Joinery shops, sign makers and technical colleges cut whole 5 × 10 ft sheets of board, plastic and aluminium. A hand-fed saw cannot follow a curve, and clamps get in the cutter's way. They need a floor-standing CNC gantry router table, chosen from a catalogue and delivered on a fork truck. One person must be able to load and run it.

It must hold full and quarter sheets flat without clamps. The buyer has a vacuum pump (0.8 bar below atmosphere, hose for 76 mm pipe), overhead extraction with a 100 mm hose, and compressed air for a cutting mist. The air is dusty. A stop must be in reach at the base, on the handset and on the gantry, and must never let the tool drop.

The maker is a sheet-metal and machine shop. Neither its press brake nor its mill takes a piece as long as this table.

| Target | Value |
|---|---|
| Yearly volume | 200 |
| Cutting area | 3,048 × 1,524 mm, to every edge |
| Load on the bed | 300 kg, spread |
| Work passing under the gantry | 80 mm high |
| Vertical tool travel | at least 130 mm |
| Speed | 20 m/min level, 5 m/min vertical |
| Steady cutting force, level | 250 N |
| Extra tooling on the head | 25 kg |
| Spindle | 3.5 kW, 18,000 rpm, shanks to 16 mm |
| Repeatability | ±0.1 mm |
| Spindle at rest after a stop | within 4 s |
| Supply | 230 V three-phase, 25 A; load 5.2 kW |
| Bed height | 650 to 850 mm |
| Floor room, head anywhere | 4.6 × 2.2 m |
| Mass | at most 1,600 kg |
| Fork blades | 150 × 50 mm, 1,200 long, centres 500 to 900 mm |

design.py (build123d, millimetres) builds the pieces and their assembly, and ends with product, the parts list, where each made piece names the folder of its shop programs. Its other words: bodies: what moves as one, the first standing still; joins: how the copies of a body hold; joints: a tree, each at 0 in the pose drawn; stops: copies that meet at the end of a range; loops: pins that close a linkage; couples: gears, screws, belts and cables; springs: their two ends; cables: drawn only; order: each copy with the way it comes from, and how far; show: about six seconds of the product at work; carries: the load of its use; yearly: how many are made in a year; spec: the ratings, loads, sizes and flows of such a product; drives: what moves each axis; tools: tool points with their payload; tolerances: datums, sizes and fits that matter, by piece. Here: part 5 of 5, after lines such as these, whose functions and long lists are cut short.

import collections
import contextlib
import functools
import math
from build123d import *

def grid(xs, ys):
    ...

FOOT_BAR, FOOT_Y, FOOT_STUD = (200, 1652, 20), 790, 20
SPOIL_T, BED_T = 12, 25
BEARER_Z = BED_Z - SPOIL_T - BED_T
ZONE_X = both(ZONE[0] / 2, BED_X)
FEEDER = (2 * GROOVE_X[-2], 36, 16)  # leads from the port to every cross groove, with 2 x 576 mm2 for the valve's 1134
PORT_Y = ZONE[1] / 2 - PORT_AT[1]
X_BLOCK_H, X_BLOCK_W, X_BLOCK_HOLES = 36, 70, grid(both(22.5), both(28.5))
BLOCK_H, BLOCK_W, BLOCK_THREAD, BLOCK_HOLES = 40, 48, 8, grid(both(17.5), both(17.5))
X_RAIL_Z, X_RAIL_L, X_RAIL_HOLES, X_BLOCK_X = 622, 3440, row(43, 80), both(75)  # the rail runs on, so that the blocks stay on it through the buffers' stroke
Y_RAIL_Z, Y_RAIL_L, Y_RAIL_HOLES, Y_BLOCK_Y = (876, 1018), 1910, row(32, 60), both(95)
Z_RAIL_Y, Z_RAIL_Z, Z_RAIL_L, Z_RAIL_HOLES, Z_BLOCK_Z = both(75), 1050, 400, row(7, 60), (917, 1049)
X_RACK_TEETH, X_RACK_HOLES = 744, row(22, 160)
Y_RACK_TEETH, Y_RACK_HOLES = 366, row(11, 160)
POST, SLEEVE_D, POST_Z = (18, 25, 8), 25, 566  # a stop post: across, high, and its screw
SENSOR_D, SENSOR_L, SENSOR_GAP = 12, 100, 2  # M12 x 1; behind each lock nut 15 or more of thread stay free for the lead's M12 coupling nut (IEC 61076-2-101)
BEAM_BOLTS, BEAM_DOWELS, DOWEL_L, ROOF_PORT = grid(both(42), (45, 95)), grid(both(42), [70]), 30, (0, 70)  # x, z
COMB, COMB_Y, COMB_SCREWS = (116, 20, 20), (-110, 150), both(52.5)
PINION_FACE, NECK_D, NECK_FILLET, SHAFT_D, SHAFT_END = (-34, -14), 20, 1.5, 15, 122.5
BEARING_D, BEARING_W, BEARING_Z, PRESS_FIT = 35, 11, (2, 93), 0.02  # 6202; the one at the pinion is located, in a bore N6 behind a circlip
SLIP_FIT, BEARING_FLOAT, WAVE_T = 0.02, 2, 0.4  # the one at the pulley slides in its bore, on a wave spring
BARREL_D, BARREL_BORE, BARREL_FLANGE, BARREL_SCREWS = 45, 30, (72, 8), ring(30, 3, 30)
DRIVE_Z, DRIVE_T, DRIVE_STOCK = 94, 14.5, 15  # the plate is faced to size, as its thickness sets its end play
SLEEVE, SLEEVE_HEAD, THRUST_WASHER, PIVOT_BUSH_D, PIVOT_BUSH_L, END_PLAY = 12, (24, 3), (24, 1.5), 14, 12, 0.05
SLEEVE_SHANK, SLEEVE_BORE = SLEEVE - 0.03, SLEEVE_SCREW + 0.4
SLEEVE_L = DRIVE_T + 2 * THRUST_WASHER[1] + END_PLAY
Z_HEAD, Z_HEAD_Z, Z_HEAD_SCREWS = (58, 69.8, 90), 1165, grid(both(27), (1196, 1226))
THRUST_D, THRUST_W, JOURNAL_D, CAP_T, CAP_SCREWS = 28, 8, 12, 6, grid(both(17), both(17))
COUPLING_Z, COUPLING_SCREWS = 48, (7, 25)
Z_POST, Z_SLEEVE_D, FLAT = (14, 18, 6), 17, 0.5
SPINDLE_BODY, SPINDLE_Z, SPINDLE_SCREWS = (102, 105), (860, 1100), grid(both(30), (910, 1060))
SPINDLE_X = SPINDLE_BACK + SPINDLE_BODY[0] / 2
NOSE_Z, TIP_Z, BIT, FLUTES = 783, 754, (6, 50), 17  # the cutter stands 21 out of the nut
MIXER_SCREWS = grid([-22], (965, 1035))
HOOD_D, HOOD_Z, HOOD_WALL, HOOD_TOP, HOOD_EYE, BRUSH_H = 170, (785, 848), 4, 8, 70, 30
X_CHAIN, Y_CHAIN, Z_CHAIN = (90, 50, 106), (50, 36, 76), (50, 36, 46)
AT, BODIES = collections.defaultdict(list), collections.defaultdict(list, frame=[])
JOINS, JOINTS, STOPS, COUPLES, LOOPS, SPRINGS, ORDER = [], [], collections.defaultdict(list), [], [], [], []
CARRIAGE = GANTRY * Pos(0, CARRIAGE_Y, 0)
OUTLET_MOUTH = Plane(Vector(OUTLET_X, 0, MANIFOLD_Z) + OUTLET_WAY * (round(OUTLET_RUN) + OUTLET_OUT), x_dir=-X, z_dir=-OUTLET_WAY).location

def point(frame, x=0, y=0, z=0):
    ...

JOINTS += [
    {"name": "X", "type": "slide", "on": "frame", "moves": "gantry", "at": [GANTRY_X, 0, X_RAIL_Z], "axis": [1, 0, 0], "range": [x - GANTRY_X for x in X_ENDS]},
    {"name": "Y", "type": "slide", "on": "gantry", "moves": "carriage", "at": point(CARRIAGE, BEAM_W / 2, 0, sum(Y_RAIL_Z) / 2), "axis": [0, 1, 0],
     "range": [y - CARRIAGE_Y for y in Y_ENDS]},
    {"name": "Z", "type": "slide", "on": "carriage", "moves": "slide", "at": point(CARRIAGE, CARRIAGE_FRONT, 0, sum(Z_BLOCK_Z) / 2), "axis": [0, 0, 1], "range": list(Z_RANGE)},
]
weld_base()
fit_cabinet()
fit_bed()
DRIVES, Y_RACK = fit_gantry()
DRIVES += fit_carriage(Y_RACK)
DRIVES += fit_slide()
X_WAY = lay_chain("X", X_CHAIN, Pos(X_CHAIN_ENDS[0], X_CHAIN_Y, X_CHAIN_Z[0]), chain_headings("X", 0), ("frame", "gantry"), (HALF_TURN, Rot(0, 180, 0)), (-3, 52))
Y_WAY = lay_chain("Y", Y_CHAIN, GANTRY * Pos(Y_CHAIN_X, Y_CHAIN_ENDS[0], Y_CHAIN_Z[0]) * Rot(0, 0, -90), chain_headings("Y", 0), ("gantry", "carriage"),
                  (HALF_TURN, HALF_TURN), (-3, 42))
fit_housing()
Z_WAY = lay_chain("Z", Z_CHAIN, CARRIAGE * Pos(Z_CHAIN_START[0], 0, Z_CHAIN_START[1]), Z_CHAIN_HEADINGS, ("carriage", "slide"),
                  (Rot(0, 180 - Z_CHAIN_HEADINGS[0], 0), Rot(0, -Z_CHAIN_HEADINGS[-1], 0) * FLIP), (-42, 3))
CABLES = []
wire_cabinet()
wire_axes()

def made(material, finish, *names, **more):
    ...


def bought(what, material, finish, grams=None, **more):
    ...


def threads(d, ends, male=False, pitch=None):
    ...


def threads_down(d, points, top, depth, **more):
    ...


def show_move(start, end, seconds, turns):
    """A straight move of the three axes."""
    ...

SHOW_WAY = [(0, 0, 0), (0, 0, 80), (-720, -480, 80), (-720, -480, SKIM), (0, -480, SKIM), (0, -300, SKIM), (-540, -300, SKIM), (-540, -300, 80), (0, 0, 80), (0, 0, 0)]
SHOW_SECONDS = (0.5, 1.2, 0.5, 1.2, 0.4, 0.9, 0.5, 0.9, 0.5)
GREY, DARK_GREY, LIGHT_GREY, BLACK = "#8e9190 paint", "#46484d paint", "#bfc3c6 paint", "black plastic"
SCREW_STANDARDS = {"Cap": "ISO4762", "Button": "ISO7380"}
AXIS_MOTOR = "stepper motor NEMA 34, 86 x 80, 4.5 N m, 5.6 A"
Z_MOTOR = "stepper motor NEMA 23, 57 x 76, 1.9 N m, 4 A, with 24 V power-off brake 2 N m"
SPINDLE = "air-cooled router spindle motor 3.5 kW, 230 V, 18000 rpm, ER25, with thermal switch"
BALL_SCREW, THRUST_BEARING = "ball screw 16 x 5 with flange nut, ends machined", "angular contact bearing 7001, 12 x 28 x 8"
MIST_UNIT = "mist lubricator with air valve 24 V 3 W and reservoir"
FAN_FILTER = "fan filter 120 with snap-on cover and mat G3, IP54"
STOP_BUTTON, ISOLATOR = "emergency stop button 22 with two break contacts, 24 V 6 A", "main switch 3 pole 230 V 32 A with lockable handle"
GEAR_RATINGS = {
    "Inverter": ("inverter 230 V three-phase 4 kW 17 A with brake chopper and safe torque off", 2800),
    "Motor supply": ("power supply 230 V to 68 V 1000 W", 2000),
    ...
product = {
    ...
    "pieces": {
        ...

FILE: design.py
        **made("FR4", "green", "I-O board"),
        **{name: {"bought": f"{SCREW_STANDARDS[name.split()[0]]} {name.split()[2].rstrip(',')}"} for name in AT if " screw M" in name},
        **{name: {"bought": what} for name, what in {
            "Jam nut": "ISO4035 M20", "Thin nut M12x1": "ISO4035 M12x1", "Lock nut M4": "ISO10511 M4", "Washer M5": "ISO7089 M5",
            "Set screw": "ISO4026 M5x5", "Dowel": f"ISO2338 8x{DOWEL_L}", "Standoff": "STANDOFF M3x10",
            "Clinch nut M4": "CLINCH M4", "Clinch nut M5": "CLINCH M5", "Insert M4": "INSERT M4x8", "Insert M5": "INSERT M5x8",
            "O-ring": "ORING 45x3", "Pinion bearing outer ring": "BEARING 6202", "Pinion bearing inner ring": "BEARING 6202"}.items()},
        **{name: bought(what, "ABS", "#3c4650 plastic", grams) for name, (what, grams) in GEAR_RATINGS.items()},
        "Levelling foot": bought("levelling foot M20, pad 90", "steel", "zinc steel", threads=threads_down(FOOT_STUD, [(0, 0)], 156, 120, male=True)),
        **{f"{axis} rail": bought(f"profile rail size 25, {length} long", "steel", "#4a4c50 steel", 3.2 * length)
           for axis, length in zip("XYZ", (X_RAIL_L, Y_RAIL_L, Z_RAIL_L))},
        **{f"{axis} rack": bought(f"gear rack module 1.5, 20 x 20, {teeth} teeth, induction hardened", "steel C45", "blackened steel")
           for axis, teeth in zip("XY", (X_RACK_TEETH, Y_RACK_TEETH))},
        "X block": bought("preloaded flanged ball block for profile rail size 25", "steel", "steel", 590, threads=threads_down(8, X_BLOCK_HOLES, X_BLOCK_H, 14)),
        "Slim block": bought("preloaded slim ball block for profile rail size 25", "steel", "steel", 510, threads=threads_down(6, BLOCK_HOLES, BLOCK_H, BLOCK_THREAD)),
        "Buffer": bought("rubber buffer 25 x 30 with M8 stud", "rubber", "black rubber", 28, threads=threads_down(8, [(0, 0)], 0, 12, male=True)),
        "Tapped buffer": bought("rubber buffer 25 x 30 with M8 female thread", "rubber", "black rubber", 24, threads=threads_down(8, [(0, 0)], 9, 9)),
        **{name: bought(f"urethane tube {d} outside, 90 Shore A", "rubber", "black rubber")
           for name, d in (("Stop sleeve", SLEEVE_D), ("Z stop sleeve", Z_SLEEVE_D))},
        "Flange nut": bought("serrated flange lock nut DIN 6923 M5", "steel", "zinc steel", threads=threads_down(5, [(0, 0)], 5, 5)),
        "Bearing lock nut": bought("bearing lock nut M12 x 1 with locking screw", "steel", "blackened steel", threads=threads_down(12, [(0, 0)], 8, 8, pitch=1)),
        "Thumb screw": bought("knurled thumb screw DIN 464 M4 x 16, with nylon locking patch", "steel", "zinc steel", threads=threads_down(4, [(0, 0)], 0, 16, male=True)),
        "Sealing washer": bought("bonded sealing washer M8, 16 outside, with NBR lip", "steel", "zinc steel"),
        "Earth lug": bought("toothed ring terminal M5", "copper", "zinc steel"),
        "Earth bar": bought("earth bar, 8 ways of 16 mm2", "brass", "brass"),
        "DIN rail": bought("top-hat rail EN 60715, 35 x 7.5", "steel", "zinc steel"),
        "Home sensor": bought("inductive home switch M12 x 1, 4 mm, PNP, 24 V, long body, with M12 plug", "brass", "nickel", 35, threads=threads_down(12, [(0, 0)], SENSOR_L, SENSOR_L - 2, male=True, pitch=1)),
        "Axis motor": bought(AXIS_MOTOR, "steel", "black paint", 2300),
        "Axis motor rotor": bought(AXIS_MOTOR, "steel", "steel"),
        "Z motor": bought(Z_MOTOR, "steel", "black paint", 1480),
        "Z motor rotor": bought(Z_MOTOR, "steel", "steel"),
        "Motor pulley": bought("timing pulley HTD 5M, 20 teeth, 15 wide, bore 14", "aluminium", "aluminium", threads=threads(5, [((12.5, 0, -15), (7, 0, -15))])),
        "Large pulley": bought("timing pulley HTD 5M, 60 teeth, 15 wide, bore 15 with keyway", "aluminium", "aluminium"),
        "Belt": bought("toothed belt HTD 425-5M-15", "rubber", "black rubber"),
        "Key": bought("parallel key DIN 6885 A 5 x 5 x 14", "steel C45", "steel"),
        "Shim": bought("shim ring DIN 988 15 x 21 x 1", "steel", "steel"),
        "Collar": bought("bearing spacer ring 12 x 18 x 6", "steel", "steel"),
        "Pulley washer": bought("washer ISO 7094 M6, 22 x 2", "steel", "zinc steel"),
        "Circlip": bought("circlip for bores DIN 472, 35 x 1.5", "spring steel", "blackened steel", flexible=True),
        "Wave spring": bought("wave spring washer for a bearing of 35, 3.3 free, 100 N at 2", "spring steel", "blackened steel", flexible=True),
        "Pivot bush": bought("plain bearing bush 12 x 14 x 12, PTFE-lined", "bronze", "bronze"),
        "Thrust washer": bought("thrust washer 12 x 24 x 1.5, PTFE-faced", "bronze", "bronze"),
        "Ball screw": bought(BALL_SCREW, "steel", "steel", threads=threads_down(12, [(0, 0)], 32, 14, male=True, pitch=1)),
        "Ball nut": bought(BALL_SCREW, "steel", "steel"),
        "Thrust bearing outer ring": bought(THRUST_BEARING, "steel", "steel", 14),
        "Thrust bearing inner ring": bought(THRUST_BEARING, "steel", "steel", 8),
        "Coupling": bought("jaw coupling 25 x 30, bores 8 and 10, 5 N m", "aluminium", "aluminium",
                           threads=threads(5, [((12.5, 0, z), (4, 0, z)) for z in COUPLING_SCREWS])),
        "Spindle": bought(SPINDLE, "aluminium", "#2f3134 paint", 7000, threads=[
            *threads(8, [((-SPINDLE_BODY[0] / 2, y, z), (16 - SPINDLE_BODY[0] / 2, y, z)) for y, z in SPINDLE_SCREWS]),
            *threads(4, [((SPINDLE_BODY[0] / 2, y, z), (SPINDLE_BODY[0] / 2 - 10, y, z)) for y, z in MIXER_SCREWS])]),
        "Spindle rotor": bought(SPINDLE, "steel", "steel", threads=threads_down(32, [(0, 0)], NOSE_Z + 18, 18, male=True, pitch=1.5)),
        "Collet": bought("clamping collet ER25, 6", "spring steel", "steel"),
        "Collet nut": bought("collet nut ER25, M32 x 1.5", "steel", "blackened steel", threads=threads_down(32, [(0, 0)], 13, 16, pitch=1.5)),
        "Router bit": bought("carbide router bit 6 x 50, two flutes, right-hand", "steel", "steel"),
        "Brush": bought(f"strip brush, nylon bristle, {BRUSH_H} high", "foam", "black rubber", 30),
        "Dust hose": bought("polyurethane spiral suction hose, bore 100", "TPU", "#d9d2bb plastic", 1400, flexible=True),
        "Hose clamp": bought("worm-drive hose clip 90 to 110", "stainless steel 304", "steel", 40),
        "Mist unit": bought(MIST_UNIT, "aluminium", "#2b2c2f paint", 650),
        "Mist reservoir": bought(MIST_UNIT, "PP", "#c2ab7e plastic", 180),
        "Mist mixer": bought("mist mixing block with needle valves", "aluminium", "#1f2124 paint", 210),
        **{f"Mist lance {end}": bought(f"segmented mist nozzle with mounting block, set for the {end}", "acetal (POM)", BLACK, 30) for end in ("rear", "front")},
        "Cable comb": bought("split strain-relief block for 13 lines, with M5 threads", "PA6", BLACK, threads=threads_down(5, grid(COMB_SCREWS, [0]), COMB[2], COMB[2])),
        "Cable clip": bought("cable clip 12 with M5 thread", "PA6", BLACK, threads=threads_down(5, [(0, 0)], 11, 11)),
        **{f"{axis} chain {part}": bought(f"energy chain, pitch {chain[0]}, {chain[1]} x {chain[2]}", "PA6-GF30", BLACK)
           for axis, chain in zip("XYZ", (X_CHAIN, Y_CHAIN, Z_CHAIN)) for part in ("end", "inner link", "outer link")},
        "Zone valve": bought("solenoid vacuum valve DN40, 24 V 12 W", "aluminium", "aluminium", 950),
        "Gasket": bought("soft EPDM sealing cord, 4 x 7", "rubber EPDM", "black rubber"),
        "Port seal": bought("closed-cell EPDM foam ring 48 x 80 x 10", "foam", "black rubber"),
        **{name: bought("EPDM sealing strip, 2 thick", "rubber EPDM", "black rubber") for name in ("Cabinet gasket", "Cover gasket")},
        "Cable entry": bought("split cable entry insert, 110 x 30, IP54", "rubber EPDM", "black rubber"),
        "Spoilboard": bought("MDF sheet 5 x 10 ft, 12 thick", "MDF", "#dcb987 paint"),
        "Plastic strip": bought("white plastic sheet, 3 thick", "PVC", "white plastic", prop=True),
        "Tape": bought("blue masking tape 48", "card", "#1f35b5 plastic", prop=True),
        **{name: bought("edge grommet strip", "rubber", "black rubber") for name in ("Side grommet", "Window grommet", "Beam grommet", "Housing grommet")},
        "Air line grommet": bought("rubber grommet for a hole of 12", "rubber", "black rubber"),
        "Stop button": bought(STOP_BUTTON, "PA6", "red plastic", 45, threads=threads_down(22, [(0, 0)], 0, 16, male=True, pitch=1)),
        "Stop contact block": bought(STOP_BUTTON, "PA6", BLACK, 40, threads=threads_down(22, [(0, 0)], 0, 12, pitch=1)),
        "Isolator handle": bought(ISOLATOR, "PA6", "red plastic", 70, threads=threads_down(22, [(0, 0)], 0, 16, male=True, pitch=1)),
        "Isolator": bought(ISOLATOR, "PA6", BLACK, 210, threads=threads_down(22, [(0, 0)], 0, 12, pitch=1)),
        **{name: bought(f"cable gland M{d} x 1.5", "PA6", BLACK, threads=threads_down(d, [(0, 0)], 0, 16, male=True, pitch=1.5))
           for name, d in (("Keypad gland", 20), ("Mains gland", 25))},
        **{f"{name} nut": bought(f"gland lock nut M{d} x 1.5", "PA6", BLACK, threads=threads_down(d, [(0, 0)], 6, 6, pitch=1.5))
           for name, d in (("Keypad gland", 20), ("Mains gland", 25), ("Network socket", 22))},
        "Network socket": bought("RJ45 panel coupler M22 x 1.5", "PA6", BLACK, threads=threads_down(22, [(0, 0)], 0, 16, male=True, pitch=1.5)),
        "Mains plug": bought("mains plug IEC 60309, 3P + E, 230 V 32 A", "PA6", "blue plastic", 260),
        "Fan": bought("fan 120 x 25, 24 V 4 W", "PBT-GF30", BLACK, 160),
        "Filter grille": bought(FAN_FILTER, "ABS", BLACK),
        "Filter mat": bought(FAN_FILTER, "felt", "white plastic", 5),
        "Keypad": bought("hand-held keypad with display and stop button, 24 V, on a coiled lead of 6 m", "ABS", DARK_GREY, 600),
    },
    "bodies": dict(BODIES),
    "joins": JOINS,
    "joints": JOINTS,
    "stops": [{"joint": joint["name"], "at": at, "between": between} for joint in JOINTS for at, between in zip(joint.get("range", ()), STOPS[joint["name"]])],
    "loops": LOOPS,
    "couples": COUPLES,
    "springs": SPRINGS,
    "drives": DRIVES,
    "tools": [{"on": "Router bit-1", "at": point(CARRIAGE, SPINDLE_X, 0, TIP_Z), "payload_kg": 25}],
    # Supply: 230 V three-phase, 25 A, through plug, gland, isolator, breaker and filter; 4 mm2 (12 mm cables) as far as the inverter and the branch fuses.
    # Earth: the bar has one way each for the mains, base, cover, gantry, filter, inverter and both supplies. The gantry's wire goes on from stud to stud,
    # to beam, carriage and slide; spindle and motors are earthed by a core of their cables.
    # 230 V behind the first contactor: the inverter (17 A) drives the spindle by the 11 mm cable, which also holds the pair of its thermal switch, and brakes it into the resistor.
    # Behind that, two 10 A fuses and the second contactor: the motor supply (1.5 mm2, 7 mm cables) gives 68 V, 14 A.
    # 68 V: four stepper drives (7 A peak) feed the two X motors and the Y motor (5.6 A, 8 mm cables) and the Z motor (4 A, 9 mm cable). Their alarms halt the controller.
    # 24 V, 5 A from the control supply, behind two 4 A fuses ahead of the contactors: motion controller, keypad, safety relay, two fans and the I-O board.
    # The board takes the four home sensors, and switches the Z brake, the mist valve and the four zone valves. The X and Y sensors are limit switches at both ends too.
    # The Z brake's lead runs through the safety relay and the Z drive's brake relay, which opens on an alarm or when the 68 V fail, and on in the Z motor's cable.
    # Four stop buttons in series (base, keypad, each gantry support) open the safety relay. At once it drops the second contactor and the Z brake, and has the inverter brake
    # the spindle; 3 s later it opens safe torque off and drops the first contactor. It resets only through the mirror contacts of both.
    # Programs reach the controller through the network socket.
    "cables": CABLES,
    "order": ORDER,
    "show": [part for k, seconds in enumerate(SHOW_SECONDS) for part in show_move(SHOW_WAY[k], SHOW_WAY[k + 1], seconds, (720 * k, 720 * k + 720))],
    "carries": [{"on": ["Spoilboard-1"], "newtons": 3000}],
    "tolerances": {
        "Bearing housing": {"general": "ISO 2768-mK", "datums": [[BARREL_FLANGE[0] / 2 - 2, 0, DRIVE_Z], [BARREL_D / 2 - 0.02, 0, DRIVE_Z + 5]],
                            "features": [{"at": [0, 0, z + BEARING_W / 2], "d": BEARING_D + fit_by, "size": "JS6", "position": 0.04, "ra": 1.6}
                                         for z, fit_by in zip(BEARING_Z, (-PRESS_FIT, SLIP_FIT))]},
        "Pinion shaft": {"general": "ISO 2768-mK", "datums": [[NECK_D / 2 - 1, 0, BEARING_Z[0]], [0, SHAFT_D / 2, DRIVE_Z]],
                         "features": [{"at": [0, SHAFT_D / 2, DRIVE_Z], "size": "js5", "ra": 0.8}]},
        "Drive plate": {"general": "ISO 2768-mK", "datums": [[0, -BARREL_D, 0], [0, BARREL_D / 2, DRIVE_T / 2]], "features": [{"at": [0, -BARREL_D, DRIVE_T], "place": 0.02}]},
        "Pivot sleeve": {"general": "ISO 2768-mK", "datums": [[SLEEVE_HEAD[0] / 2 - 2, 0, 0], [0, SLEEVE_SHANK / 2, -SLEEVE_L / 2]],
                         "features": [{"at": [SLEEVE_BORE / 2 + 0.5, 0, -SLEEVE_L], "place": 0.02}]},
        "Z drive head": {"general": "ISO 2768-mK", "datums": [[-Z_HEAD[0] / 2, 0, Z_HEAD[2] / 2], [0, THRUST_D / 2, THRUST_W]],
                         "features": [{"at": [0, THRUST_D / 2, THRUST_W], "size": "H7", "position": 0.05, "ra": 1.6}]},
        "together": [["Gantry support", "Beam"]],
    },
    "spec": {
        "grams": 1375000,
        "volts": 230,
        "watts": 5200,
        # The bed is under vacuum: the 0.8 bar lie below the air's pressure, and the pump is not part of the machine
        "flows": [{"of": "air", "bar": 0.8, "in": [ZONE_X[0] + x, -PORT_Y, BEARER_Z + BED_T - depth], "out": point(OUTLET_MOUTH, z=5), "bore": bore}
                  for x, depth, bore in ((0, 20, 32), (FEEDER[0] / 2, FEEDER[2] / 2, 14))],  # from a zone's port, and from the end of its feeder
    },
}
